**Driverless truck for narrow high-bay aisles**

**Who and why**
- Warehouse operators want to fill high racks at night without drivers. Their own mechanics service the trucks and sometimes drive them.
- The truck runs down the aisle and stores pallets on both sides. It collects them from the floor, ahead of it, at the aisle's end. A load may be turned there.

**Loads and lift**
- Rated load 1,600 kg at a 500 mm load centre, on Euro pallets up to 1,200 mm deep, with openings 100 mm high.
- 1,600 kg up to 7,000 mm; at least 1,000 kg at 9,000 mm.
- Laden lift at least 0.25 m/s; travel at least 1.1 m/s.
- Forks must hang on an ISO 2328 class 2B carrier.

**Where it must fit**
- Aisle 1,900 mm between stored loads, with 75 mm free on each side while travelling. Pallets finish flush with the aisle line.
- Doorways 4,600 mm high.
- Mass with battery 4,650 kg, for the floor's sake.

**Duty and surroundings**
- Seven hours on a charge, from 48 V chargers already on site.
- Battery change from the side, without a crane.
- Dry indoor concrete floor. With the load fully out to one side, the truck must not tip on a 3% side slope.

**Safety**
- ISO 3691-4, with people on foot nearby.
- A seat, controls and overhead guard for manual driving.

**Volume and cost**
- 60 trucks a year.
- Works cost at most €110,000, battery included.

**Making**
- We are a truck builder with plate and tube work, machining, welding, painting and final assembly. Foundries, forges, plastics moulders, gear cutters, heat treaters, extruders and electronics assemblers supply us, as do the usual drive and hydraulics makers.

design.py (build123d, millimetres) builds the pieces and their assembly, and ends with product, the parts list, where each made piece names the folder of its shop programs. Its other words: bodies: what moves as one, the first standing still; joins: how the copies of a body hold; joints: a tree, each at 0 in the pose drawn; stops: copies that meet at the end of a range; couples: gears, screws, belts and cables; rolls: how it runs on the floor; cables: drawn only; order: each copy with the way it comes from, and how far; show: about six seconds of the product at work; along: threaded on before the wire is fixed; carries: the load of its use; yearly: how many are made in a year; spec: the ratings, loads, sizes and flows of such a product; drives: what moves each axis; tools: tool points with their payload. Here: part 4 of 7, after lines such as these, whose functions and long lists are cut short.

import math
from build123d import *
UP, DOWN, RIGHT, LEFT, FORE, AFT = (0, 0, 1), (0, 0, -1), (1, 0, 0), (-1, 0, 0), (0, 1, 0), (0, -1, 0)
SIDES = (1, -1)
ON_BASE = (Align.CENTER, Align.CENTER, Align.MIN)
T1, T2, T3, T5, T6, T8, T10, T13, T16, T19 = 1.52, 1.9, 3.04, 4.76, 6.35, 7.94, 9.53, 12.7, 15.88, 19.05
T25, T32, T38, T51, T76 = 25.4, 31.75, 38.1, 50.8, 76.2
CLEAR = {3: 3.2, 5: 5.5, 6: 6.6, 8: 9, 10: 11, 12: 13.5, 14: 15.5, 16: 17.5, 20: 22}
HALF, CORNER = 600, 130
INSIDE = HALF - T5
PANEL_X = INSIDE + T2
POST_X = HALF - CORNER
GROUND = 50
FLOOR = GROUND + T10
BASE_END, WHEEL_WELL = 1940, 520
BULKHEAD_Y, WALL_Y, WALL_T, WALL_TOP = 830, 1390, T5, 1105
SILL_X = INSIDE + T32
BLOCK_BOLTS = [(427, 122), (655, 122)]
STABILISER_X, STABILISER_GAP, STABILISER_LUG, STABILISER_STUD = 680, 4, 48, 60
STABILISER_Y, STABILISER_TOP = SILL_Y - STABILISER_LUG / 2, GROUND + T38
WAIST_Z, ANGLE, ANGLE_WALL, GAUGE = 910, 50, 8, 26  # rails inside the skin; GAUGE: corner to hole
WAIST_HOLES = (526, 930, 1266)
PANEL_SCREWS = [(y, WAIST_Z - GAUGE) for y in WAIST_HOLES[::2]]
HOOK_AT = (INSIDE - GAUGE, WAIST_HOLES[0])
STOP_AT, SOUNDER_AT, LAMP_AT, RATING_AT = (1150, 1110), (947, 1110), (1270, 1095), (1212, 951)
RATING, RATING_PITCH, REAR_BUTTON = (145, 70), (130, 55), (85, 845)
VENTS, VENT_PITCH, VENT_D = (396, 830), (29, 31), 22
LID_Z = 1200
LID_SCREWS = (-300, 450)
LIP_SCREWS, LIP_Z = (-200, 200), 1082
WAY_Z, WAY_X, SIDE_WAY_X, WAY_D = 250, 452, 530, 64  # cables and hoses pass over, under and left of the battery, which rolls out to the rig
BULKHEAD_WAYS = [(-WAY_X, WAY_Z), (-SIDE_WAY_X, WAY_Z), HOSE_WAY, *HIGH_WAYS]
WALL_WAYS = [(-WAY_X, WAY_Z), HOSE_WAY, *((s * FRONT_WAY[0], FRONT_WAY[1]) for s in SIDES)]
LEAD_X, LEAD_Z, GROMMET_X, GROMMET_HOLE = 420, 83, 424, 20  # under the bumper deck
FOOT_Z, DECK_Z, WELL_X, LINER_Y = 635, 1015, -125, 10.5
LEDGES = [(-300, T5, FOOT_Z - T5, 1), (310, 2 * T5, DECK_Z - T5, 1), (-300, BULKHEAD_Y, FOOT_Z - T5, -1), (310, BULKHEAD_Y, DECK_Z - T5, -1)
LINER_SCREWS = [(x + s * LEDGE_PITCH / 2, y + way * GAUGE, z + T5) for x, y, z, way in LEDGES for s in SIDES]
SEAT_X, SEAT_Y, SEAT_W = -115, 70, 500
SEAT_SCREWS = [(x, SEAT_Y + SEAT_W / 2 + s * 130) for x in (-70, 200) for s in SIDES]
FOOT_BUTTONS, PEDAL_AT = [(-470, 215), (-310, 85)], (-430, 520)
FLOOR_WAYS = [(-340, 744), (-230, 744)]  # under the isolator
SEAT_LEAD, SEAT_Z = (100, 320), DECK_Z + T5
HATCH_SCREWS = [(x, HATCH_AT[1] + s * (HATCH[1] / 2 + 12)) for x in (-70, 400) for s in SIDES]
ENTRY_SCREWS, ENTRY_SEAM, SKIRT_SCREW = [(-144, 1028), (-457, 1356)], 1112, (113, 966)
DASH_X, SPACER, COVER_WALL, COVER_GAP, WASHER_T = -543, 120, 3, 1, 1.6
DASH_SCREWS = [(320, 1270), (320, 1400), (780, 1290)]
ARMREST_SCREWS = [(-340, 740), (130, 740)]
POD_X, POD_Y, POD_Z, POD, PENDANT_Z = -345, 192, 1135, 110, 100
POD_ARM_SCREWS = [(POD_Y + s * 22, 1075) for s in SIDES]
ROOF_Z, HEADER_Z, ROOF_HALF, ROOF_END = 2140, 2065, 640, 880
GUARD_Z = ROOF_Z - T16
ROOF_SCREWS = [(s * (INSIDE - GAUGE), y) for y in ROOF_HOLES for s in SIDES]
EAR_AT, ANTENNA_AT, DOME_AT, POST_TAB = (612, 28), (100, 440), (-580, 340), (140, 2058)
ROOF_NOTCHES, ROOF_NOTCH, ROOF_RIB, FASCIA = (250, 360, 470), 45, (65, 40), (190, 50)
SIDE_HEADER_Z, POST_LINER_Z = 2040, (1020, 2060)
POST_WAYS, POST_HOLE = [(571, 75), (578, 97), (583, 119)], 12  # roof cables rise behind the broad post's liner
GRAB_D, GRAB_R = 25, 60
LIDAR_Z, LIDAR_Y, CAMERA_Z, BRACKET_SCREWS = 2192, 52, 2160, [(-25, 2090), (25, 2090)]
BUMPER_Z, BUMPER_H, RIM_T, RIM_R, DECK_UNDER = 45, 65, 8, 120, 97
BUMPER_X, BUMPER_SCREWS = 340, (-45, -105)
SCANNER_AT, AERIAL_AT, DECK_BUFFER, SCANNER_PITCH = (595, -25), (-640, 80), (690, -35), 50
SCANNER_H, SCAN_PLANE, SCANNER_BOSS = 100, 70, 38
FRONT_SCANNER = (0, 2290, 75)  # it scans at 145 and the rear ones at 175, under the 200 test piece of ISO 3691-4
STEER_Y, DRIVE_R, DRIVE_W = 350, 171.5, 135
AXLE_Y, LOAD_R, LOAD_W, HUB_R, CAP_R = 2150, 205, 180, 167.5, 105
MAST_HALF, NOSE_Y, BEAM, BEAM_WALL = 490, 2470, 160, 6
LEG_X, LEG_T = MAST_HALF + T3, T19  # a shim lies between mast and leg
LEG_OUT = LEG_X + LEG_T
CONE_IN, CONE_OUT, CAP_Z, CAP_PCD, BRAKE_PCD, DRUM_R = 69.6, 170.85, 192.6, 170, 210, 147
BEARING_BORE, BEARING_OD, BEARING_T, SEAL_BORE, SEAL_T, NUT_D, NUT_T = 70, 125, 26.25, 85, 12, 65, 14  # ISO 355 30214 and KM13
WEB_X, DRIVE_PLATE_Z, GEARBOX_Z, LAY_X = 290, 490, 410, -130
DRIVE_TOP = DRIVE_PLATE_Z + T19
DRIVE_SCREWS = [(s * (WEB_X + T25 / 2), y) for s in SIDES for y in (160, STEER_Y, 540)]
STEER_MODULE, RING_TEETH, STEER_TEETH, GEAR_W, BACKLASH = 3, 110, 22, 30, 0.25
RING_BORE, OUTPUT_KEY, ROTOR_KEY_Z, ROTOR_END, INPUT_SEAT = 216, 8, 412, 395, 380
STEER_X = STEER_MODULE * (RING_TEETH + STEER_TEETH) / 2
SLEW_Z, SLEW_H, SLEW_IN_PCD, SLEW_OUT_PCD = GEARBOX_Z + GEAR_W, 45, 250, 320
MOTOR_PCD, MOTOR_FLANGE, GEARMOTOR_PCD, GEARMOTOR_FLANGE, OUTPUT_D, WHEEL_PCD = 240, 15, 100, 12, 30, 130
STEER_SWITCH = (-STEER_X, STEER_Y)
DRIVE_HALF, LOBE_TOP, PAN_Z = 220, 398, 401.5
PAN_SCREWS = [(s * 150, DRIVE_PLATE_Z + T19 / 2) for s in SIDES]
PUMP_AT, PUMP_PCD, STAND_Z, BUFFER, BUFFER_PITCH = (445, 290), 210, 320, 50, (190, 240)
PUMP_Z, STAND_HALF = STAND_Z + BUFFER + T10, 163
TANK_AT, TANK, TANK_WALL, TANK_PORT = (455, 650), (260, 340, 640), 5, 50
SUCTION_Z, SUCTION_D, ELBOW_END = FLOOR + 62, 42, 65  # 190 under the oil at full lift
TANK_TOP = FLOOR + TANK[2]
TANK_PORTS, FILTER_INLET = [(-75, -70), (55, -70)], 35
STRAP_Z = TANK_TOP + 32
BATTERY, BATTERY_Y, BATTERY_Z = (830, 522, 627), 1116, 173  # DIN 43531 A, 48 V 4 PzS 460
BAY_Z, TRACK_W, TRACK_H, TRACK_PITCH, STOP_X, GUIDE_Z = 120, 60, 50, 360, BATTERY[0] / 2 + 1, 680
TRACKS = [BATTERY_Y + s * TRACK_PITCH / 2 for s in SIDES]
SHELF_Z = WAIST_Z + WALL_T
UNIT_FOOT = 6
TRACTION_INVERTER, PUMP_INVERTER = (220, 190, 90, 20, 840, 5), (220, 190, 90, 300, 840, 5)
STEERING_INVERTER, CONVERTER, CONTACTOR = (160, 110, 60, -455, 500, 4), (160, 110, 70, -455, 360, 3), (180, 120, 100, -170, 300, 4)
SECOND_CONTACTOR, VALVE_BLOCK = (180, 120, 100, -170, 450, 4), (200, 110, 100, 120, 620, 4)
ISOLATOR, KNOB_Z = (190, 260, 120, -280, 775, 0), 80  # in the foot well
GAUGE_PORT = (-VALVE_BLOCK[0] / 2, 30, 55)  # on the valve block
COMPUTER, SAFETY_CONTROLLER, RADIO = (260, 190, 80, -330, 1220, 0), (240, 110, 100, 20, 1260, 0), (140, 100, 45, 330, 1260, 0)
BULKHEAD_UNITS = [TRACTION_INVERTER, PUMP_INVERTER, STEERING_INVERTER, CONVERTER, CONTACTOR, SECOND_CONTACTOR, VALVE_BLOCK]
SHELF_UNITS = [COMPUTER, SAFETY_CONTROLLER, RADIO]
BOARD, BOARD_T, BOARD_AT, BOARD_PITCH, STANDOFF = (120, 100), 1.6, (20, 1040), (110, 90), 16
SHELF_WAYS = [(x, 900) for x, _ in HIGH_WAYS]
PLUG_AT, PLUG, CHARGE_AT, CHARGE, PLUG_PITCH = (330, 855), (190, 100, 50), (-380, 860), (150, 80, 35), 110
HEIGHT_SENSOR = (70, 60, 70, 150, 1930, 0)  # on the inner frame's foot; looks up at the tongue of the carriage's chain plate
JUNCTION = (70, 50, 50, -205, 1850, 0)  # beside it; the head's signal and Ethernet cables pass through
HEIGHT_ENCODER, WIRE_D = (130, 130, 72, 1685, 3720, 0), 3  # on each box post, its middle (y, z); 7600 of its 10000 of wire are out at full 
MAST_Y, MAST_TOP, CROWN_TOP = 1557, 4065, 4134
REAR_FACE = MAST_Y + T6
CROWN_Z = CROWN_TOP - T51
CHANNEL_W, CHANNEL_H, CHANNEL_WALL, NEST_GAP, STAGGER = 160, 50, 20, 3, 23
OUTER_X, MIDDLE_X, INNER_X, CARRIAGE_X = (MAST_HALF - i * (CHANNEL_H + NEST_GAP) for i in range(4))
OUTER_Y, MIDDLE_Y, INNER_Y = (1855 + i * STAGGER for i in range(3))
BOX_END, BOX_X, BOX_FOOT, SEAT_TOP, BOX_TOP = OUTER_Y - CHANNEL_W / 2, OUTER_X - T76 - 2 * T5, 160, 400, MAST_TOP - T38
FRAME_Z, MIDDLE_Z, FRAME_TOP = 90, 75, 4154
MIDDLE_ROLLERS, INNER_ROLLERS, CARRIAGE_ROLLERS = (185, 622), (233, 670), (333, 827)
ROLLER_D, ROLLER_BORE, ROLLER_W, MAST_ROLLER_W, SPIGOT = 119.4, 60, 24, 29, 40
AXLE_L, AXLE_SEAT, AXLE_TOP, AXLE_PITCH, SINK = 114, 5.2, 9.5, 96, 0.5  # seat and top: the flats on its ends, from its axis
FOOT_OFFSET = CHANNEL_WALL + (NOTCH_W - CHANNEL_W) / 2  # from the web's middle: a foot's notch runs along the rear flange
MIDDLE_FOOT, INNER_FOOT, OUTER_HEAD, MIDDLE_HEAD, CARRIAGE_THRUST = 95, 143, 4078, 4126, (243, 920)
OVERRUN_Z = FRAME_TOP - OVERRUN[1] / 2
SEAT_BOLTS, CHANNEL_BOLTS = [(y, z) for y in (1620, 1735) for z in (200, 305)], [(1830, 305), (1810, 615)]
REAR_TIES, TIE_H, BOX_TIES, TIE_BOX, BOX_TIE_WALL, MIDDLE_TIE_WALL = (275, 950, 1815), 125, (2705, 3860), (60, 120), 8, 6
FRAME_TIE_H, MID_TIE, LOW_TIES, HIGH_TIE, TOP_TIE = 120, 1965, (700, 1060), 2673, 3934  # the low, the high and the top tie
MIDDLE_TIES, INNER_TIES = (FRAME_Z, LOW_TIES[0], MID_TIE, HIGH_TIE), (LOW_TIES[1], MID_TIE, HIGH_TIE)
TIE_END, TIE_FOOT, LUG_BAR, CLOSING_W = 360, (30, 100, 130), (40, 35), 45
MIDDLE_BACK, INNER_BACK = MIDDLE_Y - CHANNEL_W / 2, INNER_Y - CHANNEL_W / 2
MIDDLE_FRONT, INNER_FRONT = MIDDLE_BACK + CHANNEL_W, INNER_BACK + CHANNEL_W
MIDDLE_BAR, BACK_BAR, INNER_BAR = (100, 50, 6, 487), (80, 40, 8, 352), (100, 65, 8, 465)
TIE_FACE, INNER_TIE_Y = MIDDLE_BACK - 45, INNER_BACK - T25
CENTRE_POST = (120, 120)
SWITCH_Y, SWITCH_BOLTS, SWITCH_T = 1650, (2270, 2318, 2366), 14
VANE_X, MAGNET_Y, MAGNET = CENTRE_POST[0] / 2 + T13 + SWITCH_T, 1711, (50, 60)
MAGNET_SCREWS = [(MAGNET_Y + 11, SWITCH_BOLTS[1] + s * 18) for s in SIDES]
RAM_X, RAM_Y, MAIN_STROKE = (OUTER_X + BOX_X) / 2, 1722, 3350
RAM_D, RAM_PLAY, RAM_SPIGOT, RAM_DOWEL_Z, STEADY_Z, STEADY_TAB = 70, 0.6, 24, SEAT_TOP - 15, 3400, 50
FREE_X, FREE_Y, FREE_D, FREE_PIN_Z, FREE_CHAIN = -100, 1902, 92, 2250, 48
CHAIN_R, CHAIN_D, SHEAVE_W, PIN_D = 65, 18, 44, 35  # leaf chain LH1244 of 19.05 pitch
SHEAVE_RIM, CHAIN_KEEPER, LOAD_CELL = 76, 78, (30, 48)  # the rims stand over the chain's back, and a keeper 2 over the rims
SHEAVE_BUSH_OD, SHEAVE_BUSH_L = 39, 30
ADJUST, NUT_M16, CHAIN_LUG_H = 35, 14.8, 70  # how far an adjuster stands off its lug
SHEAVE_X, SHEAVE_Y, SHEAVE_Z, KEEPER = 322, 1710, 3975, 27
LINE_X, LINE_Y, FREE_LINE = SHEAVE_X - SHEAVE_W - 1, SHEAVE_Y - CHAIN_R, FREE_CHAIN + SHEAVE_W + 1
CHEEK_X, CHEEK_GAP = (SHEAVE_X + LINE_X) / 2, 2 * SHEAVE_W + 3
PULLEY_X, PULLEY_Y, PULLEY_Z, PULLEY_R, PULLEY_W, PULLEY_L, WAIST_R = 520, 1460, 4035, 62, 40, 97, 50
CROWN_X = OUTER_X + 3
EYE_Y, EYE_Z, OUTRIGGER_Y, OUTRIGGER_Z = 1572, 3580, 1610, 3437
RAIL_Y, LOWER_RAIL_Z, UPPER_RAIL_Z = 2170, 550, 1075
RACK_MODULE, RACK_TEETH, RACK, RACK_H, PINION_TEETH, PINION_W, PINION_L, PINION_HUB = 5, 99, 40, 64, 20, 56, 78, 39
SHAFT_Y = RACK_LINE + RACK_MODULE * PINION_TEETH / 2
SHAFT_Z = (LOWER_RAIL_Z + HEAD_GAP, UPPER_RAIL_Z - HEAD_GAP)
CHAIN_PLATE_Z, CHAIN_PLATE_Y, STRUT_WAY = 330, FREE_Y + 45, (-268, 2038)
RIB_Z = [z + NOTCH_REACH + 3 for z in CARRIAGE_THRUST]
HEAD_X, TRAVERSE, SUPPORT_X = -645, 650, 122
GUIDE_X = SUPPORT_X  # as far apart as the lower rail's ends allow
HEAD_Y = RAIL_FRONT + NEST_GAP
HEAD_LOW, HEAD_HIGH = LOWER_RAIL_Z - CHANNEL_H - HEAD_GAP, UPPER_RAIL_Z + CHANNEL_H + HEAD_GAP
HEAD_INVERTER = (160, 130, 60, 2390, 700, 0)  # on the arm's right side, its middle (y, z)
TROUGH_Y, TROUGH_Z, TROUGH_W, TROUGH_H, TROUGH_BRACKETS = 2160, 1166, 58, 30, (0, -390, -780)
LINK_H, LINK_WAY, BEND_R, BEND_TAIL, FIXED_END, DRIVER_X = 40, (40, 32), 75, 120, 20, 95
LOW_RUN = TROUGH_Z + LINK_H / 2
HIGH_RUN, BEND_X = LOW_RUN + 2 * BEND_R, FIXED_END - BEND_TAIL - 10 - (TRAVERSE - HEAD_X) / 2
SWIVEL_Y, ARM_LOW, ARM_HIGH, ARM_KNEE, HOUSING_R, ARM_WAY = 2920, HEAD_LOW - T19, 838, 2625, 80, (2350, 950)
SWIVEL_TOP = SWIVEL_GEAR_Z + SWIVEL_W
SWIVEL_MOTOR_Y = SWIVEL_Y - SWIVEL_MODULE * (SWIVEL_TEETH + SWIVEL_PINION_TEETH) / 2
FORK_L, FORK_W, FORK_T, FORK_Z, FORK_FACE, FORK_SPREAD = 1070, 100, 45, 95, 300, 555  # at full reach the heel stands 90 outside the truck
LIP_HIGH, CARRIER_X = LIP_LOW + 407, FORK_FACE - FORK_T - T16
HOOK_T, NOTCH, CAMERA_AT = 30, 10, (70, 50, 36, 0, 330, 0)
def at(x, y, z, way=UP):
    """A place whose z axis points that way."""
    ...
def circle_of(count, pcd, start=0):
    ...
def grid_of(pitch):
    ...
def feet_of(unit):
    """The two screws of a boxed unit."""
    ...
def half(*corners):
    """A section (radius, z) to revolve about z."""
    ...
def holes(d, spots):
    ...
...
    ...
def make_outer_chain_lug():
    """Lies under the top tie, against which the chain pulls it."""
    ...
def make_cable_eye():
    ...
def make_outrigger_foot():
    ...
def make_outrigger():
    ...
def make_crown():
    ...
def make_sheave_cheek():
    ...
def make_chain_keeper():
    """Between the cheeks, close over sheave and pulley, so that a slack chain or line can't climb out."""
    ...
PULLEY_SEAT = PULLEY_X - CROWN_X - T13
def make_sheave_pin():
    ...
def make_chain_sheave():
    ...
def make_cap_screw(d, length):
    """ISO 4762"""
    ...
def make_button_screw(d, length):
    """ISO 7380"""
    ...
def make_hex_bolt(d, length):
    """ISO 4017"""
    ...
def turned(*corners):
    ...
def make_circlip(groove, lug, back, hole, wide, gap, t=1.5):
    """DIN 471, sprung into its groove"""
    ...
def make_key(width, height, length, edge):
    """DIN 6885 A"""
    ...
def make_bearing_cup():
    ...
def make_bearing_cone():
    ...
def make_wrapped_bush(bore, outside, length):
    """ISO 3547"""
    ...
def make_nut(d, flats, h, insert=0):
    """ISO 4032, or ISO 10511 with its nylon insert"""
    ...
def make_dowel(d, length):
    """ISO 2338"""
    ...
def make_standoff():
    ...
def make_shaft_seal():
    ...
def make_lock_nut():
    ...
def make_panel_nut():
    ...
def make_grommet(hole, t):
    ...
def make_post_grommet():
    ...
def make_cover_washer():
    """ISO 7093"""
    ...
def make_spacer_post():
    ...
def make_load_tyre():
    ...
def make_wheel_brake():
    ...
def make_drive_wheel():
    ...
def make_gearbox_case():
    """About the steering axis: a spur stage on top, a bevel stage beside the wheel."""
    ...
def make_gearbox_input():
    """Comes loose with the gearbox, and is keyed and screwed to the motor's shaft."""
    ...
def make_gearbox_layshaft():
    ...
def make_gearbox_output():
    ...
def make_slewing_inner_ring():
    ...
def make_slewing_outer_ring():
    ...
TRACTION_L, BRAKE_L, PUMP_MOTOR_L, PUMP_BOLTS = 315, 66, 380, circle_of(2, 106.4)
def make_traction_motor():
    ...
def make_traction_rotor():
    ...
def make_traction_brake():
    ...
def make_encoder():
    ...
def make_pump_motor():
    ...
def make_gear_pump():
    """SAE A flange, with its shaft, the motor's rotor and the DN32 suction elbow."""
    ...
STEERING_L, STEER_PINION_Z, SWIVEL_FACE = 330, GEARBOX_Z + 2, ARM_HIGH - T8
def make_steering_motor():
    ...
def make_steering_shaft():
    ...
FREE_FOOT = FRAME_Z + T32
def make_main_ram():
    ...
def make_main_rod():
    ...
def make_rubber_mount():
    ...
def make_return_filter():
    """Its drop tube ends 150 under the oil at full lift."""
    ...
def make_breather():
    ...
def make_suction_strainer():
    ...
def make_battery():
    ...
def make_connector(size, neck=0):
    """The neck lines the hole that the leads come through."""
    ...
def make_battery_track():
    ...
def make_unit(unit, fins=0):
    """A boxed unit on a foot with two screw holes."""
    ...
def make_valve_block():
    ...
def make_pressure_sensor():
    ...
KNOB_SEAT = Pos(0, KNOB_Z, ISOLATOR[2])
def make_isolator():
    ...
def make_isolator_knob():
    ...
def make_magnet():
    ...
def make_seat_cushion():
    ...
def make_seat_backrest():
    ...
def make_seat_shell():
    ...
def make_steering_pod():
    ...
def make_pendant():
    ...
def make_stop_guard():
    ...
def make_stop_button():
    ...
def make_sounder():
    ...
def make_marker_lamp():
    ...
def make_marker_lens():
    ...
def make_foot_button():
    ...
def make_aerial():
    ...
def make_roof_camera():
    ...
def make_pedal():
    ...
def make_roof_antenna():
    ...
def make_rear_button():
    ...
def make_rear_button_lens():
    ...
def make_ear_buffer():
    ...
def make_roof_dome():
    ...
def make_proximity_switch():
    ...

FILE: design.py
def make_panel_screw():
    with BuildPart() as part:
        revolve(half((0, -16), (4, -16), (4, 0), (22, 0), (22, 6, 4), (0, 6)), Axis.Z)
        with BuildSketch(Plane.XY.offset(6)):
            RegularPolygon(3, 6, major_radius=False)
        extrude(amount=-4, mode=Mode.SUBTRACT)
    return part.part


def make_horn():
    return turned((4, 0), (20, 0), (20, 8), (42, 14), (42, 40, 8), (0, 44), (0, 14), (4, 14))


def make_scanner():
    with BuildPart() as scanner:
        with BuildSketch():
            RectangleRounded(80, 80, 10)
        extrude(amount=SCANNER_H)
        with BuildSketch(Plane.XY.offset(SCAN_PLANE)):  # the window
            Rectangle(90, 90)
            RectangleRounded(78, 78, 12, mode=Mode.SUBTRACT)
        extrude(amount=12, both=True, mode=Mode.SUBTRACT)
        with Locations(at(0, -40, SCANNER_BOSS, AFT)):
            Cylinder(11, 3, align=ON_BASE)
        drilled(5, 12, [at(s * SCANNER_PITCH / 2, 0, 0, DOWN) for s in SIDES])
    return scanner.part


def make_scanner_cap():
    return turned((0, SCANNER_H), (32, SCANNER_H), (30, SCANNER_H + 5), (0, SCANNER_H + 5))


LIDAR, LIDAR_PLUG = (180, 130, 78), (135, 42, 20)


def make_lidar():
    with BuildPart() as lidar:
        Box(*LIDAR, align=ON_BASE)
        fillet(lidar.edges().filter_by(Axis.Z), 12)
        with Locations((0, -LIDAR[1] / 2, LIDAR[2] / 2)):
            Box(150, 8, 56, mode=Mode.SUBTRACT)
        with Locations(at(*LIDAR_PLUG, LEFT)):
            Cylinder(12, LIDAR_PLUG[0] - LIDAR[0] / 2, align=ON_BASE)
        drilled(5, 12, [at(s * SCANNER_PITCH / 2, 25, 0, DOWN) for s in SIDES])
    return lidar.part


def make_lidar_window():
    with BuildPart() as window:
        with Locations((0, 2 - LIDAR[1] / 2, LIDAR[2] / 2)):
            Box(150, 4, 56)
    return window.part


def make_mast_switch():
    with BuildPart() as switch:
        with BuildSketch():
            RectangleRounded(60, 150, 6)
            holes(CLEAR[8], [(0, z - SWITCH_BOLTS[1]) for z in SWITCH_BOLTS])
        extrude(amount=SWITCH_T)
    return switch.part


# ------------------------------------------------------------------ places; of each pair the right-hand one comes first

def pair(x, t=0, y=0, z=0):
    """For a plate t thick whose inner faces lie x from the middle."""
    return [Pos(x, y, z), Pos(-x - t, y, z)]


def outward(x, spots, way=1):
    """On both sides, at x and each (y, z), pointing away from the middle."""
    return [at(s * x, y, z, (s * way, 0, 0)) for s in SIDES for y, z in spots]


def upon(z, spots, centre=(0, 0), way=UP):
    return [at(centre[0] + x, centre[1] + y, z, way) for x, y in spots]


def within(frames, *places):
    return [frame * place for frame in frames for place in places]


def lift(z):
    return Pos(0, 0, z)


def on_bulkhead(unit):
    return at(unit[3], BULKHEAD_Y, unit[4], AFT)


def on_shelf(unit):
    return Pos(unit[3], unit[4], SHELF_Z)


def rails_at(z):
    return [Pos(INSIDE, 0, z) * Rot(0, 180, 0), Pos(-INSIDE, 0, z) * Rot(0, 90, 0)]


def upright_at(x, y):
    return Pos(x, y) * Rot(0, 0, math.copysign(90, x))


def angles_at(size, y, z0, z1, inward, forward):
    """An upright angle on each side: whether its long leg points to the middle, and its short leg forward."""
    turn = lambda right: Rot(0 if forward else 180, 0 if right else 180, 0)
    return [Pos(s * size[3], y, (z0 + z1) / 2) * turn((s < 0) == inward) for s in SIDES]


def heading(way):
    return Rot(0, 0, math.degrees(math.atan2(way.Y, way.X)))


FLIP, ABOUT = Rot(180, 0, 0), Rot(0, 0, 180)
BUMPER_TOP, RIM_TOP = DECK_UNDER + T8, BUMPER_Z + BUMPER_H
SCANNERS = [(s * SCANNER_AT[0], SCANNER_AT[1], BUMPER_TOP) for s in SIDES] + [FRONT_SCANNER]
SEAT = Pos(SEAT_X, SEAT_Y, SEAT_Z)
STEER, PUMP = (0, STEER_Y), Pos(*PUMP_AT, PUMP_Z)
DRIVE_AXLE = at(0, STEER_Y, DRIVE_R, RIGHT)
STEER_PINION = Pos(STEER_X, STEER_Y) * Rot(0, 0, 180 / STEER_TEETH)
LOAD_AXLES = outward(LEG_OUT, [(AXLE_Y, LOAD_R)])
SHEAVE_PINS = outward(CHEEK_X - CHEEK_GAP / 2 - T16, [(SHEAVE_Y, SHEAVE_Z)])
PULLEY_PINS = outward(CROWN_X + T13, [(PULLEY_Y, PULLEY_Z)])
CROSS = at(FREE_X, FREE_Y, FREE_PIN_Z, RIGHT)
SHEAVES = outward(SHEAVE_X, [(SHEAVE_Y, SHEAVE_Z)]) + [CROSS * lift(s * FREE_CHAIN) for s in SIDES]
PULLEYS = outward(LINE_X, [(SHEAVE_Y, SHEAVE_Z)]) + [CROSS * lift(-FREE_LINE)]
SPOOLS = within(PULLEY_PINS, lift(PULLEY_SEAT + PULLEY_L / 2))
ENCODERS = outward(OUTER_X, [HEIGHT_ENCODER[3:5]])
INNER_LUG_Z, COLLAR_Z = FRAME_Z + FRAME_TIE_H - CHAIN_LUG_H, MID_TIE + FRAME_TIE_H
CELLS = [(s * SHEAVE_X, LINE_Y, BOX_TIES[1]) for s in SIDES] + [(FREE_X + s * FREE_CHAIN, FREE_Y - CHAIN_R, COLLAR_Z + T25) for s in SIDES]
ANCHORS = [(x, y, z + LOAD_CELL[1]) for x, y, z in CELLS]
ADJUSTER_SEATS = [(s * SHEAVE_X, SHEAVE_Y + CHAIN_R, INNER_LUG_Z, CHAIN_LUG_H) for s in SIDES] + [(FREE_X + s * FREE_CHAIN, FREE_Y + CHAIN_R, CHAIN_PLATE_Z, T38) for s in SIDES]
ADJUSTERS = [(x, y, z + t + ADJUST) for x, y, z, t in ADJUSTER_SEATS]
MAST_ROLLERS = outward(MIDDLE_X, [(OUTER_Y, z) for z in MIDDLE_ROLLERS]) + outward(INNER_X, [(MIDDLE_Y, z) for z in INNER_ROLLERS]) + outward(CARRIAGE_X, [(INNER_Y, z) for z in CARRIAGE_ROLLERS])
HEAD_SEATS = outward(OUTER_X - CHANNEL_WALL, [(OUTER_Y, OUTER_HEAD)], -1) + outward(MIDDLE_X - CHANNEL_WALL, [(MIDDLE_Y, MIDDLE_HEAD)], -1)
FOOT_SEATS = outward(MIDDLE_X, [(MIDDLE_Y + FOOT_OFFSET, MIDDLE_FOOT)]) + outward(INNER_X, [(INNER_Y + FOOT_OFFSET, INNER_FOOT)])
CHEEK_SEATS = outward(CARRIAGE_X, [(INNER_Y, z) for z in CARRIAGE_THRUST])
THRUST_SEATS = FOOT_SEATS + CHEEK_SEATS
ON_SEAT = lift(T1 + AXLE_SEAT) * Rot(0, -90, 0)
CARRIAGE_AXLES = within(CHEEK_SEATS, ON_SEAT * TOED.inverse())
OVERRUN_STOPS = outward(INNER_X - CHANNEL_WALL, [(INNER_Y, OVERRUN_Z)], -1)
LOWER_GUIDES, UPPER_GUIDES = ([at(HEAD_X + s * GUIDE_X, RAIL_Y, z, way) * Rot(0, 0, 90) for s in SIDES] for z, way in ((HEAD_LOW, UP), (HEAD_HIGH, DOWN)))
ROLLERS = UPPER_GUIDES + [at(HEAD_X + s * SUPPORT_X, HEAD_Y, LOWER_RAIL_Z + ROLLER_D / 2, AFT) * Rot(0, 0, 90) for s in SIDES]
CHAIN_ENDS = [Pos(FIXED_END + LINK_H / 2, TROUGH_Y, LOW_RUN), Pos(HEAD_X + DRIVER_X, TROUGH_Y, HIGH_RUN)]
PINION_R = RACK_MODULE * PINION_TEETH / 2
SHAFT_TURN = -HEAD_X % -(math.pi * RACK_MODULE) / PINION_R
SHAFT = Pos(HEAD_X, SHAFT_Y) * Rot(0, 0, math.degrees(SHAFT_TURN))
PINIONS = [SHAFT * lift(SHAFT_Z[0]), SHAFT * lift(SHAFT_Z[1]) * FLIP]
SHROUDS = [Pos(HEAD_X, SHAFT_Y), Pos(HEAD_X, SHAFT_Y, LOWER_RAIL_Z + UPPER_RAIL_Z) * Rot(0, 180, 0)]
SWIVEL, SWIVEL_MOTOR = Pos(HEAD_X, SWIVEL_Y), Pos(HEAD_X, SWIVEL_MOTOR_Y)
SWIVEL_PINION = SWIVEL_MOTOR * lift(SWIVEL_TOP) * FLIP
PANS = within([Pos(*STEER)], Location(), ABOUT)
STOP_BARS = within([Pos(0, BATTERY_Y, BAY_Z + TRACK_H)], Pos(STOP_X, 0), ABOUT * Pos(STOP_X, 0))
BATTERY_PLUG, CHARGE_SOCKET = at(PLUG_AT[0], BULKHEAD_Y + T13, PLUG_AT[1], FORE), at(CHARGE_AT[0], WALL_Y + WALL_T, CHARGE_AT[1], FORE)
MAIN_SWITCH = on_bulkhead(ISOLATOR)
PRESSURE_SENSOR = on_bulkhead(VALVE_BLOCK) * at(*GAUGE_PORT, LEFT)
HOUSING_ENDS = [SWIVEL * lift(ARM_LOW), SWIVEL * lift(ARM_HIGH) * FLIP]

BEARINGS = within(LOAD_AXLES, lift(CONE_IN + BEARING_T) * FLIP, lift(CONE_OUT - BEARING_T)) + within(HOUSING_ENDS, lift(SEAL_T + BEARING_T) * FLIP)
FORKS = [SWIVEL * Pos(0, s * (FORK_SPREAD - FORK_W) / 2) for s in SIDES]
PALLET_CAMERA = at(HEAD_X + CARRIER_X + T16, SWIVEL_Y, CAMERA_AT[4], RIGHT)
ARM_UNIT = at(HEAD_X + HOUSING_R + T8, *HEAD_INVERTER[3:5], RIGHT)
DASH_POSTS = [at(DASH_X, y, z, RIGHT) for y, z in DASH_SCREWS] + upon(LID_Z, ARMREST_SCREWS)
PANEL_NUTS = (outward(INSIDE, [STOP_AT, SOUNDER_AT, LAMP_AT], -1) + upon(FOOT_Z - T5, FOOT_BUTTONS + [PEDAL_AT], way=DOWN)
              + [at(REAR_BUTTON[0], T5, REAR_BUTTON[1], FORE), at(*AERIAL_AT, DECK_UNDER, DOWN), at(*ANTENNA_AT, ROOF_Z, DOWN), at(0, 0, CAMERA_Z, FORE)])


def foot_screws(place, unit):
    return within([place], *upon(UNIT_FOOT, [(x - unit[3], 0) for x, _ in feet_of(unit)]))


def copies(piece, places):
    return [place * piece for place in places]


if __name__ == "__main__":
    assembly = Compound(children=[
        lift(GROUND) * dressed(make_base_plate(), WHEEL_WELL),  # Base plate-1
        *copies(dressed(make_leg_plate()), pair(LEG_X, LEG_T)),  # Leg plate
        Pos(0, BULKHEAD_Y) * dressed(make_bulkhead()),  # Bulkhead-1
        Pos(0, WALL_Y) * make_front_wall(),  # Front wall-1
        *copies(make_drive_web(), pair(WEB_X, T25)),  # Drive web
        Pos(0, AXLE_Y, LOAD_R) * make_axle_beam(),  # Axle beam-1
        Pos(*FRONT_SCANNER) * dressed(make_scanner_shelf()),  # Scanner shelf-1
        *copies(make_stub_axle(), LOAD_AXLES),  # Stub axle
        *copies(deburred(make_wheel_guard(), Axis.X), pair(LEG_OUT, GUARD_L, *GUARD_AT)),  # Wheel guard
        *copies(dressed(make_guard_cap()), pair(LEG_OUT + GUARD_L, T5, *GUARD_AT)),  # Guard cap
        *copies(dressed(make_sill()), pair(INSIDE, T32)),  # Sill
        *copies(dressed(make_side_block()), pair(SILL_X, T19)),  # Side block
        *copies(make_hex_bolt(12, 45), outward(SILL_X + T19, BLOCK_BOLTS)),  # Block bolt
        *copies(dressed(make_stabiliser_lug()), [Pos(s * STABILISER_X, STABILISER_Y, GROUND) * Rot(0, 0, 90 - 90 * s) for s in SIDES]),  # Stabiliser lug
        *copies(make_stabiliser_foot(), upon(STABILISER_GAP + 16 + STABILISER_STUD, two(2 * STABILISER_X, 0, STABILISER_Y))),  # Stabiliser foot
        *copies(make_nut(20, 30, 10), upon(GROUND, two(2 * STABILISER_X, 0, STABILISER_Y), way=DOWN)),  # Stabiliser nut
        *copies(make_side_strip(), pair(SILL_X, 3)),  # Side strip
        *copies(make_waist_rail(), rails_at(WAIST_Z)),  # Waist rail
        *copies(make_roof_rail(), rails_at(GUARD_Z)),  # Roof rail
        *copies(make_ledge(), [Pos(x, y, z) * Rot(0, 0, 90 - 90 * way) * Rot(-90, 0, 0) for x, y, z, way in LEDGES]),  # Ledge
        Pos(POST_X, CORNER) * dressed(make_broad_post()),  # Broad post-1
        Pos(-POST_X, CORNER) * dressed(make_slim_post()),  # Slim post-1
        Pos(BROAD_CHORD[0]) * heading(BROAD_CHORD[1]) * make_broad_liner(),  # Broad liner-1
        Pos(-SLIM_CHORD[0].X, SLIM_CHORD[0].Y) * heading(Vector(SLIM_CHORD[1].X, -SLIM_CHORD[1].Y)) * Pos(-SLIM_CHORD[2], 0) * dressed(make_slim_liner()),  # Slim liner-1
        lift(POST_LINER_Z[1]) * make_liner_cap(),  # Liner cap-1
        *copies(make_post_grommet(), upon(POST_LINER_Z[1] + T3, POST_WAYS)),  # Post grommet
        lift(ENTRY_SCREWS[1][1]) * make_post_lug(),  # Post lug-1
        Pos(-HALF, *POST_TAB) * make_post_tab(),  # Post tab-1
        Location() * dressed(make_rear_cover(), VENT_D),  # Rear cover-1
        Pos(0, T5) * make_counterweight(),  # Counterweight-1
        *copies(make_grommet(GROMMET_HOLE, T5), [at(s * GROMMET_X, 0, LEAD_Z, AFT) for s in SIDES] + [at(0, AXLE_Y + BEAM / 2 + T5, FRONT_SCANNER[2] + SCANNER_BOSS, FORE)]),  # Grommet
        *copies(make_grommet(WAY_D, T13), [at(x, BULKHEAD_Y, z, AFT) for x, z in BULKHEAD_WAYS] + upon(RIB_Z[1] + T13, [STRUT_WAY])),  # Bulkhead grommet
        *copies(make_grommet(WAY_D, WALL_T), [at(x, WALL_Y + WALL_T, z, FORE) for x, z in WALL_WAYS] + upon(SHELF_Z, SHELF_WAYS) + upon(FOOT_Z, FLOOR_WAYS)),  # Way grommet
        Pos(0, T5) * dressed(make_deck_skirt()),  # Deck skirt-1
        Location() * dressed(make_rear_header()),  # Rear header-1
        *copies(dressed(make_side_header()), pair(INSIDE, T5)),  # Side header
        Pos(GRAB_D / 2 - INSIDE, 0) * make_grab_rail(),  # Grab rail-1
        Pos(DASH_X, 0) * dressed(make_dash_plate()),  # Dash plate-1
        *copies(dressed(make_bumper_arm()), pair(BUMPER_X)),  # Bumper arm
        Pos(*PUMP_AT) * make_pump_stand(),  # Pump stand-1

        Pos(INSIDE, 0) * dressed(make_side_panel()),  # Side panel-1
        Pos(-PANEL_X, 0) * dressed(make_vented_panel()),  # Vented panel-1
        *copies(make_panel_hook(), [Pos(s * HOOK_AT[0], HOOK_AT[1], WAIST_Z) * Rot(0, 0, 90 - 90 * s) for s in SIDES]),  # Panel hook
        *copies(make_cap_screw(8, 12), pair(HOOK_AT[0], 0, HOOK_AT[1], WAIST_Z)),  # Hook screw
        *copies(make_panel_screw(), outward(PANEL_X, PANEL_SCREWS)),  # Panel screw
        Pos(PANEL_X, *RATING_AT) * dressed(make_rating_plate()),  # Rating plate-1
        *copies(make_button_screw(3, 10), [at(PANEL_X + T2, y, z, RIGHT) for y, z in RATING_SCREWS]),  # Rating screw
        *copies(make_nut(3, 5.5, 2.4, 1.5), [at(INSIDE, y, z, LEFT) for y, z in RATING_SCREWS]),  # Rating nut
        *copies(make_stop_guard(), outward(PANEL_X, [STOP_AT])),  # Stop guard
        *copies(make_stop_button(), outward(PANEL_X, [STOP_AT])),  # Stop button
        *copies(make_sounder(), outward(PANEL_X, [SOUNDER_AT])),  # Sounder
        *copies(make_marker_lamp(), outward(PANEL_X, [LAMP_AT])),  # Marker lamp
        *copies(make_marker_lens(), outward(PANEL_X, [LAMP_AT])),  # Marker lens
        *copies(make_panel_nut(), PANEL_NUTS),  # Panel nut
        at(REAR_BUTTON[0], 0, REAR_BUTTON[1], AFT) * make_rear_button(),  # Rear button-1
        at(REAR_BUTTON[0], 0, REAR_BUTTON[1], AFT) * make_rear_button_lens(),  # Rear button lens-1
        at(SKIRT_SCREW[0], 2 * T5, SKIRT_SCREW[1], FORE) * make_horn(),  # Horn-1
        Pos(0, T5) * dressed(make_entry_panel()),  # Entry panel-1
        Pos(0, T5) * dressed(make_entry_shield()),  # Entry shield-1
        *copies(make_button_screw(8, 16), [at(ENTRY_SCREWS[1][0], T5, ENTRY_SCREWS[1][1], AFT), at(SKIRT_SCREW[0], T5, SKIRT_SCREW[1], AFT)]),  # Trim screw
        at(ENTRY_SCREWS[0][0], T5 - T3, ENTRY_SCREWS[0][1], AFT) * make_button_screw(8, 20),  # Entry screw-1
        at(ENTRY_SCREWS[0][0], 2 * T5, ENTRY_SCREWS[0][1], FORE) * make_nut(8, 13, 6.8, 2.4),  # Trim nut-1
        Location() * dressed(make_cab_liner()),  # Cab liner-1
        *copies(make_button_screw(8, 16), [at(*p) for p in LINER_SCREWS] + upon(DECK_Z, SEAT_SCREWS, way=DOWN)),  # Cab screw
        *copies(make_foot_button(), upon(FOOT_Z, FOOT_BUTTONS)),  # Foot button
        Pos(*PEDAL_AT, FOOT_Z) * make_pedal(),  # Pedal-1
        lift(DECK_Z) * dressed(make_seat_plate()),  # Seat plate-1
        *copies(make_button_screw(6, 12), upon(SEAT_Z, HATCH_SCREWS)),  # Hatch screw
        SEAT * make_seat_cushion(),  # Seat cushion-1
        SEAT * make_seat_backrest(),  # Seat backrest-1
        SEAT * make_seat_shell(),  # Seat shell-1
        Location() * dressed(make_lid()),  # Lid-1
        *copies(make_spacer_post(), DASH_POSTS),  # Spacer post
        *copies(make_nut(6, 10, 5.2, 1.8), upon(LID_Z - T3, ARMREST_SCREWS, way=DOWN)),  # Spacer nut
        at(DASH_X + COVER_GAP, 0, 0, RIGHT) * make_dash(),  # Dash-1
        lift(LID_Z + COVER_GAP) * make_armrest(),  # Armrest-1
        *copies(make_cover_washer(), within(DASH_POSTS, lift(SPACER + COVER_WALL))),  # Cover washer
        *copies(make_button_screw(6, 12), within(DASH_POSTS, lift(SPACER + COVER_WALL + WASHER_T)) + [at(x, BULKHEAD_Y + T13 / 2, LID_Z) for x in LID_SCREWS] + [at(x, WALL_Y + WALL_T + T3, LIP_Z, FORE) for x in LIP_SCREWS]),  # Cover screw
        Pos(0, POD_Y) * make_pod_arm(),  # Pod arm-1
        Pos(POD_X, POD_Y, POD_Z) * make_steering_pod(),  # Steering pod-1
        *copies(make_cap_screw(6, 16), [at(DASH_X + T8, y, z, RIGHT) for y, z in POD_ARM_SCREWS] + [at(POD_X + s * 30, POD_Y, POD_Z - T8, DOWN) for s in SIDES]),  # Pod screw
        at(POD_X + POD / 2, POD_Y, POD_Z + PENDANT_Z, RIGHT) * make_pendant(),  # Pendant-1
        lift(DECK_UNDER) * dressed(make_bumper_deck()),  # Bumper deck-1
        lift(RIM_TOP - BUMPER_H / 2) * make_bumper_rim(),  # Bumper rim-1
        lift(RIM_TOP + 1.5) * make_bumper_trim(),  # Bumper trim-1
        *copies(make_button_screw(10, 20), upon(BUMPER_TOP, [(s * BUMPER_X, y) for s in SIDES for y in BUMPER_SCREWS])),  # Bumper screw
        *copies(make_scanner(), [Pos(*p) for p in SCANNERS]),  # Scanner
        *copies(make_scanner_cap(), [Pos(*p) for p in SCANNERS]),  # Scanner cap
        *copies(make_cap_screw(5, 16), [at(x + s * SCANNER_PITCH / 2, y, z - t, DOWN) for (x, y, z), t in zip(SCANNERS + [(0, LIDAR_Y + 25, LIDAR_Z)], (T8, T8, T5, T5)) for s in SIDES]),  # Scanner screw
        Pos(*AERIAL_AT, BUMPER_TOP) * make_aerial(),  # Aerial-1
        *copies(make_ear_buffer(), pair(DECK_BUFFER[0], 0, DECK_BUFFER[1], BUMPER_TOP)),  # Deck buffer
        lift(GUARD_Z) * dressed(make_roof()),  # Roof-1
        *copies(dressed(make_roof_ear()), within([lift(GUARD_Z - T16 / 2)], Location(), Rot(0, 180, 0))),  # Roof ear
        *copies(dressed(make_roof_rib()), [p for i in range(4) for p in pair(ROOF_HALF - T5, T5, ROOF_NOTCHES[0] - ROOF_RIB[0] / 2 + i * (ROOF_NOTCH + ROOF_RIB[0]), GUARD_Z)]),  # Roof rib
        *copies(dressed(make_roof_fascia()), pair(ROOF_HALF - T5, T5, ROOF_END - 12 - FASCIA[0] / 2, GUARD_Z)),  # Roof fascia
        Pos(*DOME_AT, ROOF_Z) * make_roof_dome(),  # Roof dome-1
        lift(ROOF_Z) * dressed(make_sensor_plate()),  # Sensor plate-1
        *copies(make_button_screw(8, 30), upon(ROOF_Z, ROOF_SCREWS[:2]) + upon(ROOF_Z + T2, ROOF_SCREWS[2:])),  # Roof screw
        Pos(*ANTENNA_AT, ROOF_Z + T2) * make_roof_antenna(),  # Roof antenna-1
        *copies(make_ear_buffer(), [at(s * EAR_AT[0], EAR_AT[1], GUARD_Z - T16, DOWN) for s in SIDES]),  # Ear buffer
        Location() * dressed(make_lidar_bracket()),  # Lidar bracket-1
        *copies(make_button_screw(6, 12), [at(x, -T5, z, AFT) for x, z in BRACKET_SCREWS]),  # Bracket screw
        Pos(0, LIDAR_Y, LIDAR_Z) * make_lidar(),  # Lidar-1
        Pos(0, LIDAR_Y, LIDAR_Z) * make_lidar_window(),  # Lidar window-1
        at(0, -T5, CAMERA_Z, AFT) * make_roof_camera(),  # Roof camera-1

        Pos(*STEER, DRIVE_PLATE_Z) * make_drive_plate(),  # Drive plate-1
        *copies(make_cap_screw(12, 40), upon(DRIVE_TOP, DRIVE_SCREWS)),  # Drive plate screw
        Pos(*STEER, SLEW_Z) * make_slewing_outer_ring(),  # Slewing outer ring-1
        Pos(*STEER, SLEW_Z) * make_slewing_inner_ring(),  # Slewing inner ring-1
        *copies(make_cap_screw(10, 45), upon(DRIVE_TOP, circle_of(6, SLEW_OUT_PCD, 30), STEER)),  # Outer ring screw
        *copies(make_dowel(10, 40), upon(DRIVE_TOP, RING_DOWELS, STEER, DOWN)),  # Ring dowel
        *copies(make_dowel(10, 30), upon(DRIVE_TOP + MOTOR_FLANGE, MOTOR_DOWELS, STEER, DOWN)),  # Motor dowel
        *copies(make_dowel(8, 30), upon(DRIVE_TOP + GEARMOTOR_FLANGE, GEARMOTOR_DOWELS, (STEER_X, STEER_Y), DOWN)),  # Steering dowel
        *copies(make_cap_screw(10, 80), upon(SLEW_Z + SLEW_H - 11, circle_of(6, SLEW_IN_PCD), STEER)),  # Inner ring screw
        Pos(*STEER, GEARBOX_Z) * make_ring_gear(),  # Ring gear-1
        Pos(*STEER) * make_gearbox_case(),  # Gearbox case-1
        Pos(*STEER) * make_gearbox_input(),  # Gearbox input-1
        at(*STEER, INPUT_SEAT, DOWN) * make_cap_screw(8, 30),  # Input screw-1
        Pos(LAY_X, STEER_Y) * make_gearbox_layshaft(),  # Gearbox layshaft-1
        DRIVE_AXLE * make_gearbox_output(),  # Gearbox output-1
        DRIVE_AXLE * make_drive_wheel(),  # Drive wheel-1
        *copies(make_hex_bolt(14, 35), within([DRIVE_AXLE], *upon(-5, circle_of(5, WHEEL_PCD)))),  # Wheel bolt
        Pos(*STEER, DRIVE_TOP) * make_traction_motor(),  # Traction motor-1
        Pos(*STEER, DRIVE_TOP) * make_traction_rotor(),  # Traction rotor-1
        Pos(*STEER, DRIVE_TOP + TRACTION_L) * make_traction_brake(),  # Traction brake-1
        Pos(*STEER, DRIVE_TOP + TRACTION_L + BRAKE_L) * make_encoder(),  # Traction encoder-1
        *copies(make_cap_screw(10, 30), upon(DRIVE_TOP + MOTOR_FLANGE, circle_of(4, MOTOR_PCD, 45), STEER)),  # Traction motor screw
        Pos(STEER_X, STEER_Y, DRIVE_TOP) * make_steering_motor(),  # Steering motor-1
        Pos(STEER_X, STEER_Y, DRIVE_TOP + STEERING_L) * make_encoder(),  # Steering encoder-1
        STEER_PINION * lift(DRIVE_TOP) * make_steering_shaft(),  # Steering shaft-1
        STEER_PINION * lift(STEER_PINION_Z) * make_steering_pinion(),  # Steering pinion-1
        *copies(make_cap_screw(8, 30), upon(DRIVE_TOP + GEARMOTOR_FLANGE, circle_of(4, GEARMOTOR_PCD, 45), (STEER_X, STEER_Y))),  # Steering motor screw
        *copies(make_key(OUTPUT_KEY, 7, GEAR_W - 5, 0.3), [place * Pos(OUTPUT_D / 2 - 4, 0, z) * Rot(0, 90, 0) for place, z in ((STEER_PINION, STEER_PINION_Z + GEAR_W / 2), (Pos(*STEER), ROTOR_KEY_Z))]),  # Drive key
        STEER_PINION * lift(STEER_PINION_Z - 1.55) * make_circlip(28.6, 5, 3.5, 2, 4, 4.2),  # Pinion circlip-1
        Pos(*STEER_SWITCH, DRIVE_TOP) * make_proximity_switch(),  # Steering switch-1
        *copies(make_steering_guard(), PANS),  # Steering guard
        *copies(make_button_screw(6, 12), within(PANS, *(at(x, DRIVE_HALF + T2, z, FORE) for x, z in PAN_SCREWS))),  # Steering guard screw
        *copies(make_wheel_hub(), LOAD_AXLES),  # Wheel hub
        *copies(make_load_tyre(), LOAD_AXLES),  # Load tyre
        *copies(make_wheel_brake(), LOAD_AXLES),  # Wheel brake
        *copies(make_cap_screw(12, 40), outward(LEG_X, [(AXLE_Y + s * BRAKE_PCD / 2, LOAD_R) for s in SIDES], -1)),  # Brake screw
        *copies(make_bearing_cup(), BEARINGS),  # Bearing cup
        *copies(make_bearing_cone(), BEARINGS),  # Bearing cone
        *copies(make_shaft_seal(), within(LOAD_AXLES, lift(CONE_IN - SEAL_T)) + HOUSING_ENDS),  # Shaft seal
        *copies(make_lock_nut(), within(LOAD_AXLES, lift(CONE_OUT)) + [SWIVEL * lift(SWIVEL_TOP)]),  # Lock nut
        *copies(make_hub_cap(), within(LOAD_AXLES, lift(CAP_Z))),  # Hub cap
        *copies(make_button_screw(6, 20), within(LOAD_AXLES, *upon(CAP_Z + T8, circle_of(3, CAP_PCD, 90)))),  # Hub cap screw

        *copies(make_rubber_mount(), upon(STAND_Z, grid_of(BUFFER_PITCH), PUMP_AT)),  # Rubber mount
        *copies(make_nut(10, 16, 8.4, 3), upon(STAND_Z - T6, grid_of(BUFFER_PITCH), PUMP_AT, DOWN)),  # Mount nut
        PUMP * lift(-T10) * make_pump_plate(),  # Pump plate-1
        PUMP * make_pump_motor(),  # Pump motor-1
        PUMP * make_gear_pump(),  # Gear pump-1
        *copies(make_cap_screw(10, 30), upon(PUMP_Z - 20, PUMP_BOLTS, PUMP_AT, DOWN)),  # Pump screw
        *copies(make_cap_screw(8, 25), upon(PUMP_Z + MOTOR_FLANGE, circle_of(4, PUMP_PCD), PUMP_AT)),  # Pump motor screw
        *copies(make_button_screw(10, 20), upon(PUMP_Z, grid_of(BUFFER_PITCH), PUMP_AT)),  # Mount screw
        Pos(*TANK_AT, FLOOR) * make_tank(),  # Tank-1
        at(TANK_AT[0] + TANK_PORTS[0][0], TANK_AT[1] + TANK_PORTS[0][1], TANK_TOP) * make_return_filter(),  # Return filter-1
        at(TANK_AT[0] + TANK_PORTS[1][0], TANK_AT[1] + TANK_PORTS[1][1], TANK_TOP) * make_breather(),  # Breather-1
        at(PUMP_AT[0], TANK_AT[1] - TANK[1] / 2, SUCTION_Z, AFT) * make_suction_strainer(),  # Suction strainer-1
        Pos(TANK_AT[0], 0) * make_tank_strap(),  # Tank strap-1
        at(TANK_AT[0], BULKHEAD_Y - T3, STRAP_Z, AFT) * make_cap_screw(8, 16),  # Strap screw-1
        on_bulkhead(TRACTION_INVERTER) * make_unit(TRACTION_INVERTER),  # Traction inverter-1
        on_bulkhead(PUMP_INVERTER) * make_unit(PUMP_INVERTER),  # Pump inverter-1
        on_bulkhead(STEERING_INVERTER) * make_unit(STEERING_INVERTER),  # Servo inverter-1
        on_bulkhead(CONVERTER) * make_unit(CONVERTER),  # Converter-1
        on_bulkhead(CONTACTOR) * make_unit(CONTACTOR),  # Contactor-1
        on_bulkhead(SECOND_CONTACTOR) * make_unit(SECOND_CONTACTOR),  # Second contactor-1
        on_bulkhead(VALVE_BLOCK) * make_valve_block(),  # Valve block-1
        PRESSURE_SENSOR * make_pressure_sensor(),  # Pressure sensor-1
        MAIN_SWITCH * make_isolator(),  # Isolator-1
        MAIN_SWITCH * KNOB_SEAT * make_isolator_knob(),  # Isolator knob-1
        *copies(make_cap_screw(6, 16), foot_screws(MAIN_SWITCH, ISOLATOR)),  # Isolator screw

        *copies(make_cap_screw(6, 16), [at(x, BULKHEAD_Y - UNIT_FOOT, z, AFT) for unit in BULKHEAD_UNITS for x, z in feet_of(unit)] + upon(SHELF_Z + UNIT_FOOT, [p for unit in SHELF_UNITS for p in feet_of(unit)])),  # Unit screw
        *copies(make_cap_screw(6, 16), upon(FREE_FOOT + UNIT_FOOT, feet_of(HEIGHT_SENSOR)) + foot_screws(PALLET_CAMERA, CAMERA_AT)),  # Sensor screw
        *copies(make_battery_guide(), [Pos(0, BULKHEAD_Y + T13, GUIDE_Z), Pos(0, WALL_Y, GUIDE_Z) * ABOUT]),  # Battery guide
        *copies(make_battery_track(), [Pos(0, y, BAY_Z) for y in TRACKS]),  # Battery track
        *copies(make_cap_screw(8, 20), [at(s * (LEG_X + LEG_T / 2), y, BAY_Z + 10) for s in SIDES for y in TRACKS]),  # Track screw
        *copies(make_battery_stop(), STOP_BARS),  # Battery stop
        *copies(make_cap_screw(10, 25), within(STOP_BARS, *(at(GAUGE, s * TRACK_PITCH / 2, ANGLE_WALL) for s in SIDES))),  # Battery stop screw
        Pos(0, BATTERY_Y, BATTERY_Z) * make_battery(),  # Battery-1
        BATTERY_PLUG * make_connector(PLUG),  # Battery plug-1
        *copies(make_cap_screw(6, 60), within([BATTERY_PLUG], *(at(s * PLUG_PITCH / 2, 0, PLUG[2]) for s in SIDES))),  # Plug screw
        CHARGE_SOCKET * make_connector(CHARGE, 12),  # Charge socket-1
        *copies(make_cap_screw(6, 45), within([CHARGE_SOCKET], *(at(s * PLUG_PITCH / 2, 0, CHARGE[2]) for s in SIDES))),  # Socket screw
        lift(WAIST_Z) * make_control_shelf(),  # Control shelf-1
        *copies(make_button_screw(8, 16), upon(SHELF_Z, [(s * (INSIDE - GAUGE), y) for s in SIDES for y in WAIST_HOLES[1:]])),  # Shelf screw
        on_shelf(COMPUTER) * make_unit(COMPUTER, fins=12),  # Computer-1
        on_shelf(SAFETY_CONTROLLER) * make_unit(SAFETY_CONTROLLER),  # Safety controller-1
        on_shelf(RADIO) * make_unit(RADIO),  # Radio-1
        *copies(make_standoff(), upon(WAIST_Z, grid_of(BOARD_PITCH), BOARD_AT)),  # Standoff
        Pos(*BOARD_AT, WAIST_Z + STANDOFF) * make_interface_board(),  # Interface board-1
        *copies(make_cap_screw(3, 8), upon(WAIST_Z + STANDOFF + BOARD_T, grid_of(BOARD_PITCH), BOARD_AT)),  # Board screw
        Pos(*HEIGHT_SENSOR[3:5], FREE_FOOT) * make_unit(HEIGHT_SENSOR),  # Height sensor-1
        Pos(*JUNCTION[3:5], FREE_FOOT) * make_unit(JUNCTION),  # Junction box-1
        *copies(make_cap_screw(6, 16), upon(FREE_FOOT + UNIT_FOOT, feet_of(JUNCTION))),  # Junction screw

        upright_at(OUTER_X, OUTER_Y) * deburred(make_outer_channel(1), Axis.Z),  # Right outer channel-1
        upright_at(-OUTER_X, OUTER_Y) * deburred(make_outer_channel(-1), Axis.Z),  # Left outer channel-1
        *copies(make_ram_seat(), pair(RAM_X)),  # Ram seat
        *copies(make_rear_post(), pair(RAM_X, 0, MAST_Y + T6 / 2, SEAT_TOP)),  # Rear post
        *copies(dressed(make_post_web()), pair(OUTER_X - T5, T5)),  # Post web
        *copies(dressed(make_inner_web()), pair(BOX_X, T5)),  # Inner web
        *copies(make_closing_strip(), pair(BOX_X + T5 + CLOSING_W / 2, 0, BOX_END - T6 / 2, SEAT_TOP)),  # Closing strip
        *copies(make_ram_steady(), pair(RAM_X, 0, RAM_Y, STEADY_Z)),  # Ram steady
        lift(BOX_TOP) * dressed(make_post_cap()),  # Post cap-1
        *copies(dressed(make_crane_lug()), pair(OUTER_X, T13)),  # Crane lug
        *copies(make_rear_tie(), [Pos(0, MAST_Y, z) for z in REAR_TIES]),  # Rear tie
        *copies(make_box_tie(), [Pos(0, REAR_FACE + TIE_BOX[0] / 2, z + TIE_BOX[1] / 2) for z in BOX_TIES]),  # Box tie
        Pos(0, REAR_FACE + CENTRE_POST[1] / 2) * deburred(make_centre_post(), Axis.Z),  # Centre post-1
        Pos(0, REAR_FACE + CENTRE_POST[1] / 2) * make_upper_centre_post(),  # Upper centre post-1
        *copies(dressed(make_guard_strip()), pair(OUTER_X, T2)),  # Guard strip
        *copies(make_brace_wedge(), pair(OUTER_X - T5 / 2) + pair(BOX_X + T5 / 2)),  # Brace wedge
        Location() * dressed(make_brace()),  # Brace-1
        *copies(make_outer_chain_lug(), pair(SHEAVE_X, z=BOX_TIES[1] - T25)),  # Outer chain lug
        *copies(dressed(make_cable_eye()), [Pos(OUTER_X, EYE_Y, EYE_Z), Pos(-OUTER_X, EYE_Y, EYE_Z) * ABOUT]),  # Cable eye
        Pos(-OUTER_X - T38, OUTRIGGER_Y, OUTRIGGER_Z) * dressed(make_outrigger_foot()),  # Outrigger foot-1
        Pos(-OUTER_X - T38, OUTRIGGER_Y, OUTRIGGER_Z) * ABOUT * deburred(make_outrigger(), Axis.X),  # Outrigger-1
        at(CENTRE_POST[0] / 2, SWITCH_Y, SWITCH_BOLTS[1], RIGHT) * make_switch_pad(),  # Switch pad-1
        at(CENTRE_POST[0] / 2 + T13, SWITCH_Y, SWITCH_BOLTS[1], RIGHT) * make_mast_switch(),  # Mast switch-1
        *copies(make_hex_bolt(8, 25), [at(VANE_X, SWITCH_Y, z, RIGHT) for z in SWITCH_BOLTS]),  # Switch bolt
        *copies(make_unit(HEIGHT_ENCODER), ENCODERS),  # Height encoder
        *copies(make_cap_screw(6, 12), [p for place in ENCODERS for p in foot_screws(place, HEIGHT_ENCODER)]),  # Encoder screw
        *copies(make_mast_shim(), pair(OUTER_X, T3)),  # Mast shim
        *copies(make_hex_bolt(16, 45), outward(LEG_OUT, SEAT_BOLTS)),  # Mast bolt
        *copies(make_hex_bolt(16, 40), outward(LEG_OUT, CHANNEL_BOLTS)),  # Channel bolt
        *copies(make_main_ram(), pair(RAM_X, 0, RAM_Y, SEAT_TOP)),  # Main ram
        *copies(make_main_rod(), pair(RAM_X, 0, RAM_Y, SEAT_TOP)),  # Main rod
        *copies(make_dowel(8, 70), outward(RAM_X - 35, [(RAM_Y, RAM_DOWEL_Z)])),  # Ram dowel
        *copies(make_cap_screw(20, 80), pair(RAM_X, 0, RAM_Y, CROWN_TOP)),  # Rod screw
        upright_at(MIDDLE_X, MIDDLE_Y) * deburred(make_middle_channel(1), Axis.Z),  # Right middle channel-1
        upright_at(-MIDDLE_X, MIDDLE_Y) * deburred(make_middle_channel(-1), Axis.Z),  # Left middle channel-1
        *copies(deburred(make_middle_face_bar(), Axis.Z), angles_at(MIDDLE_BAR, MIDDLE_FRONT, MIDDLE_Z, FRAME_TOP, True, True)),  # Middle face bar
        *copies(make_middle_back_bar(), angles_at(BACK_BAR, MIDDLE_BACK, MIDDLE_Z, CROWN_Z, False, False)),  # Middle back bar
        *copies(make_tie_foot(), [p for z in MIDDLE_TIES for p in pair(TIE_END + TIE_FOOT[0] / 2, 0, MIDDLE_BACK - BACK_BAR[2] - TIE_FOOT[1] / 2, z + (TIE_BOX[1] - TIE_FOOT[2]) / 2)]),  # Tie foot
        *copies(make_crown_foot(), pair(TIE_END + LUG_BAR[0] / 2, 0, MIDDLE_BACK - BACK_BAR[2] - LUG_BAR[1] / 2, CROWN_Z - TIE_BOX[1])),  # Crown foot
        *copies(make_middle_tie(), [Pos(0, TIE_FACE - TIE_BOX[0] / 2, z + TIE_BOX[1] / 2) for z in MIDDLE_TIES]),  # Middle tie
        Pos(VANE_X, 0) * make_magnet_vane(),  # Magnet vane-1
        at(VANE_X - SWITCH_T, MAGNET_Y, SWITCH_BOLTS[1], RIGHT) * make_magnet(),  # Switch magnet-1
        *copies(make_cap_screw(5, 20), [at(VANE_X - SWITCH_T, y, z, LEFT) for y, z in MAGNET_SCREWS]),  # Magnet screw
        lift(CROWN_Z) * dressed(make_crown()),  # Crown-1
        *copies(make_sheave_cheek(), [Pos(s * (CHEEK_X + k * (CHEEK_GAP + T16) / 2), SHEAVE_Y, SHEAVE_Z) for s in SIDES for k in SIDES]),  # Sheave cheek
        *copies(make_chain_keeper(), pair(CHEEK_X, 0, SHEAVE_Y, CROWN_Z)),  # Chain keeper
        *copies(make_sheave_pin(), SHEAVE_PINS),  # Sheave pin
        *copies(make_cap_screw(6, 20), within(SHEAVE_PINS, at(KEEPER, 0, -7, DOWN))),  # Keeper screw
        *copies(make_chain_sheave(), SHEAVES),  # Chain sheave
        *copies(make_wrapped_bush(PIN_D, SHEAVE_BUSH_OD, SHEAVE_BUSH_L), within(SHEAVES, lift(-SHEAVE_BUSH_L / 2))),  # Sheave bush
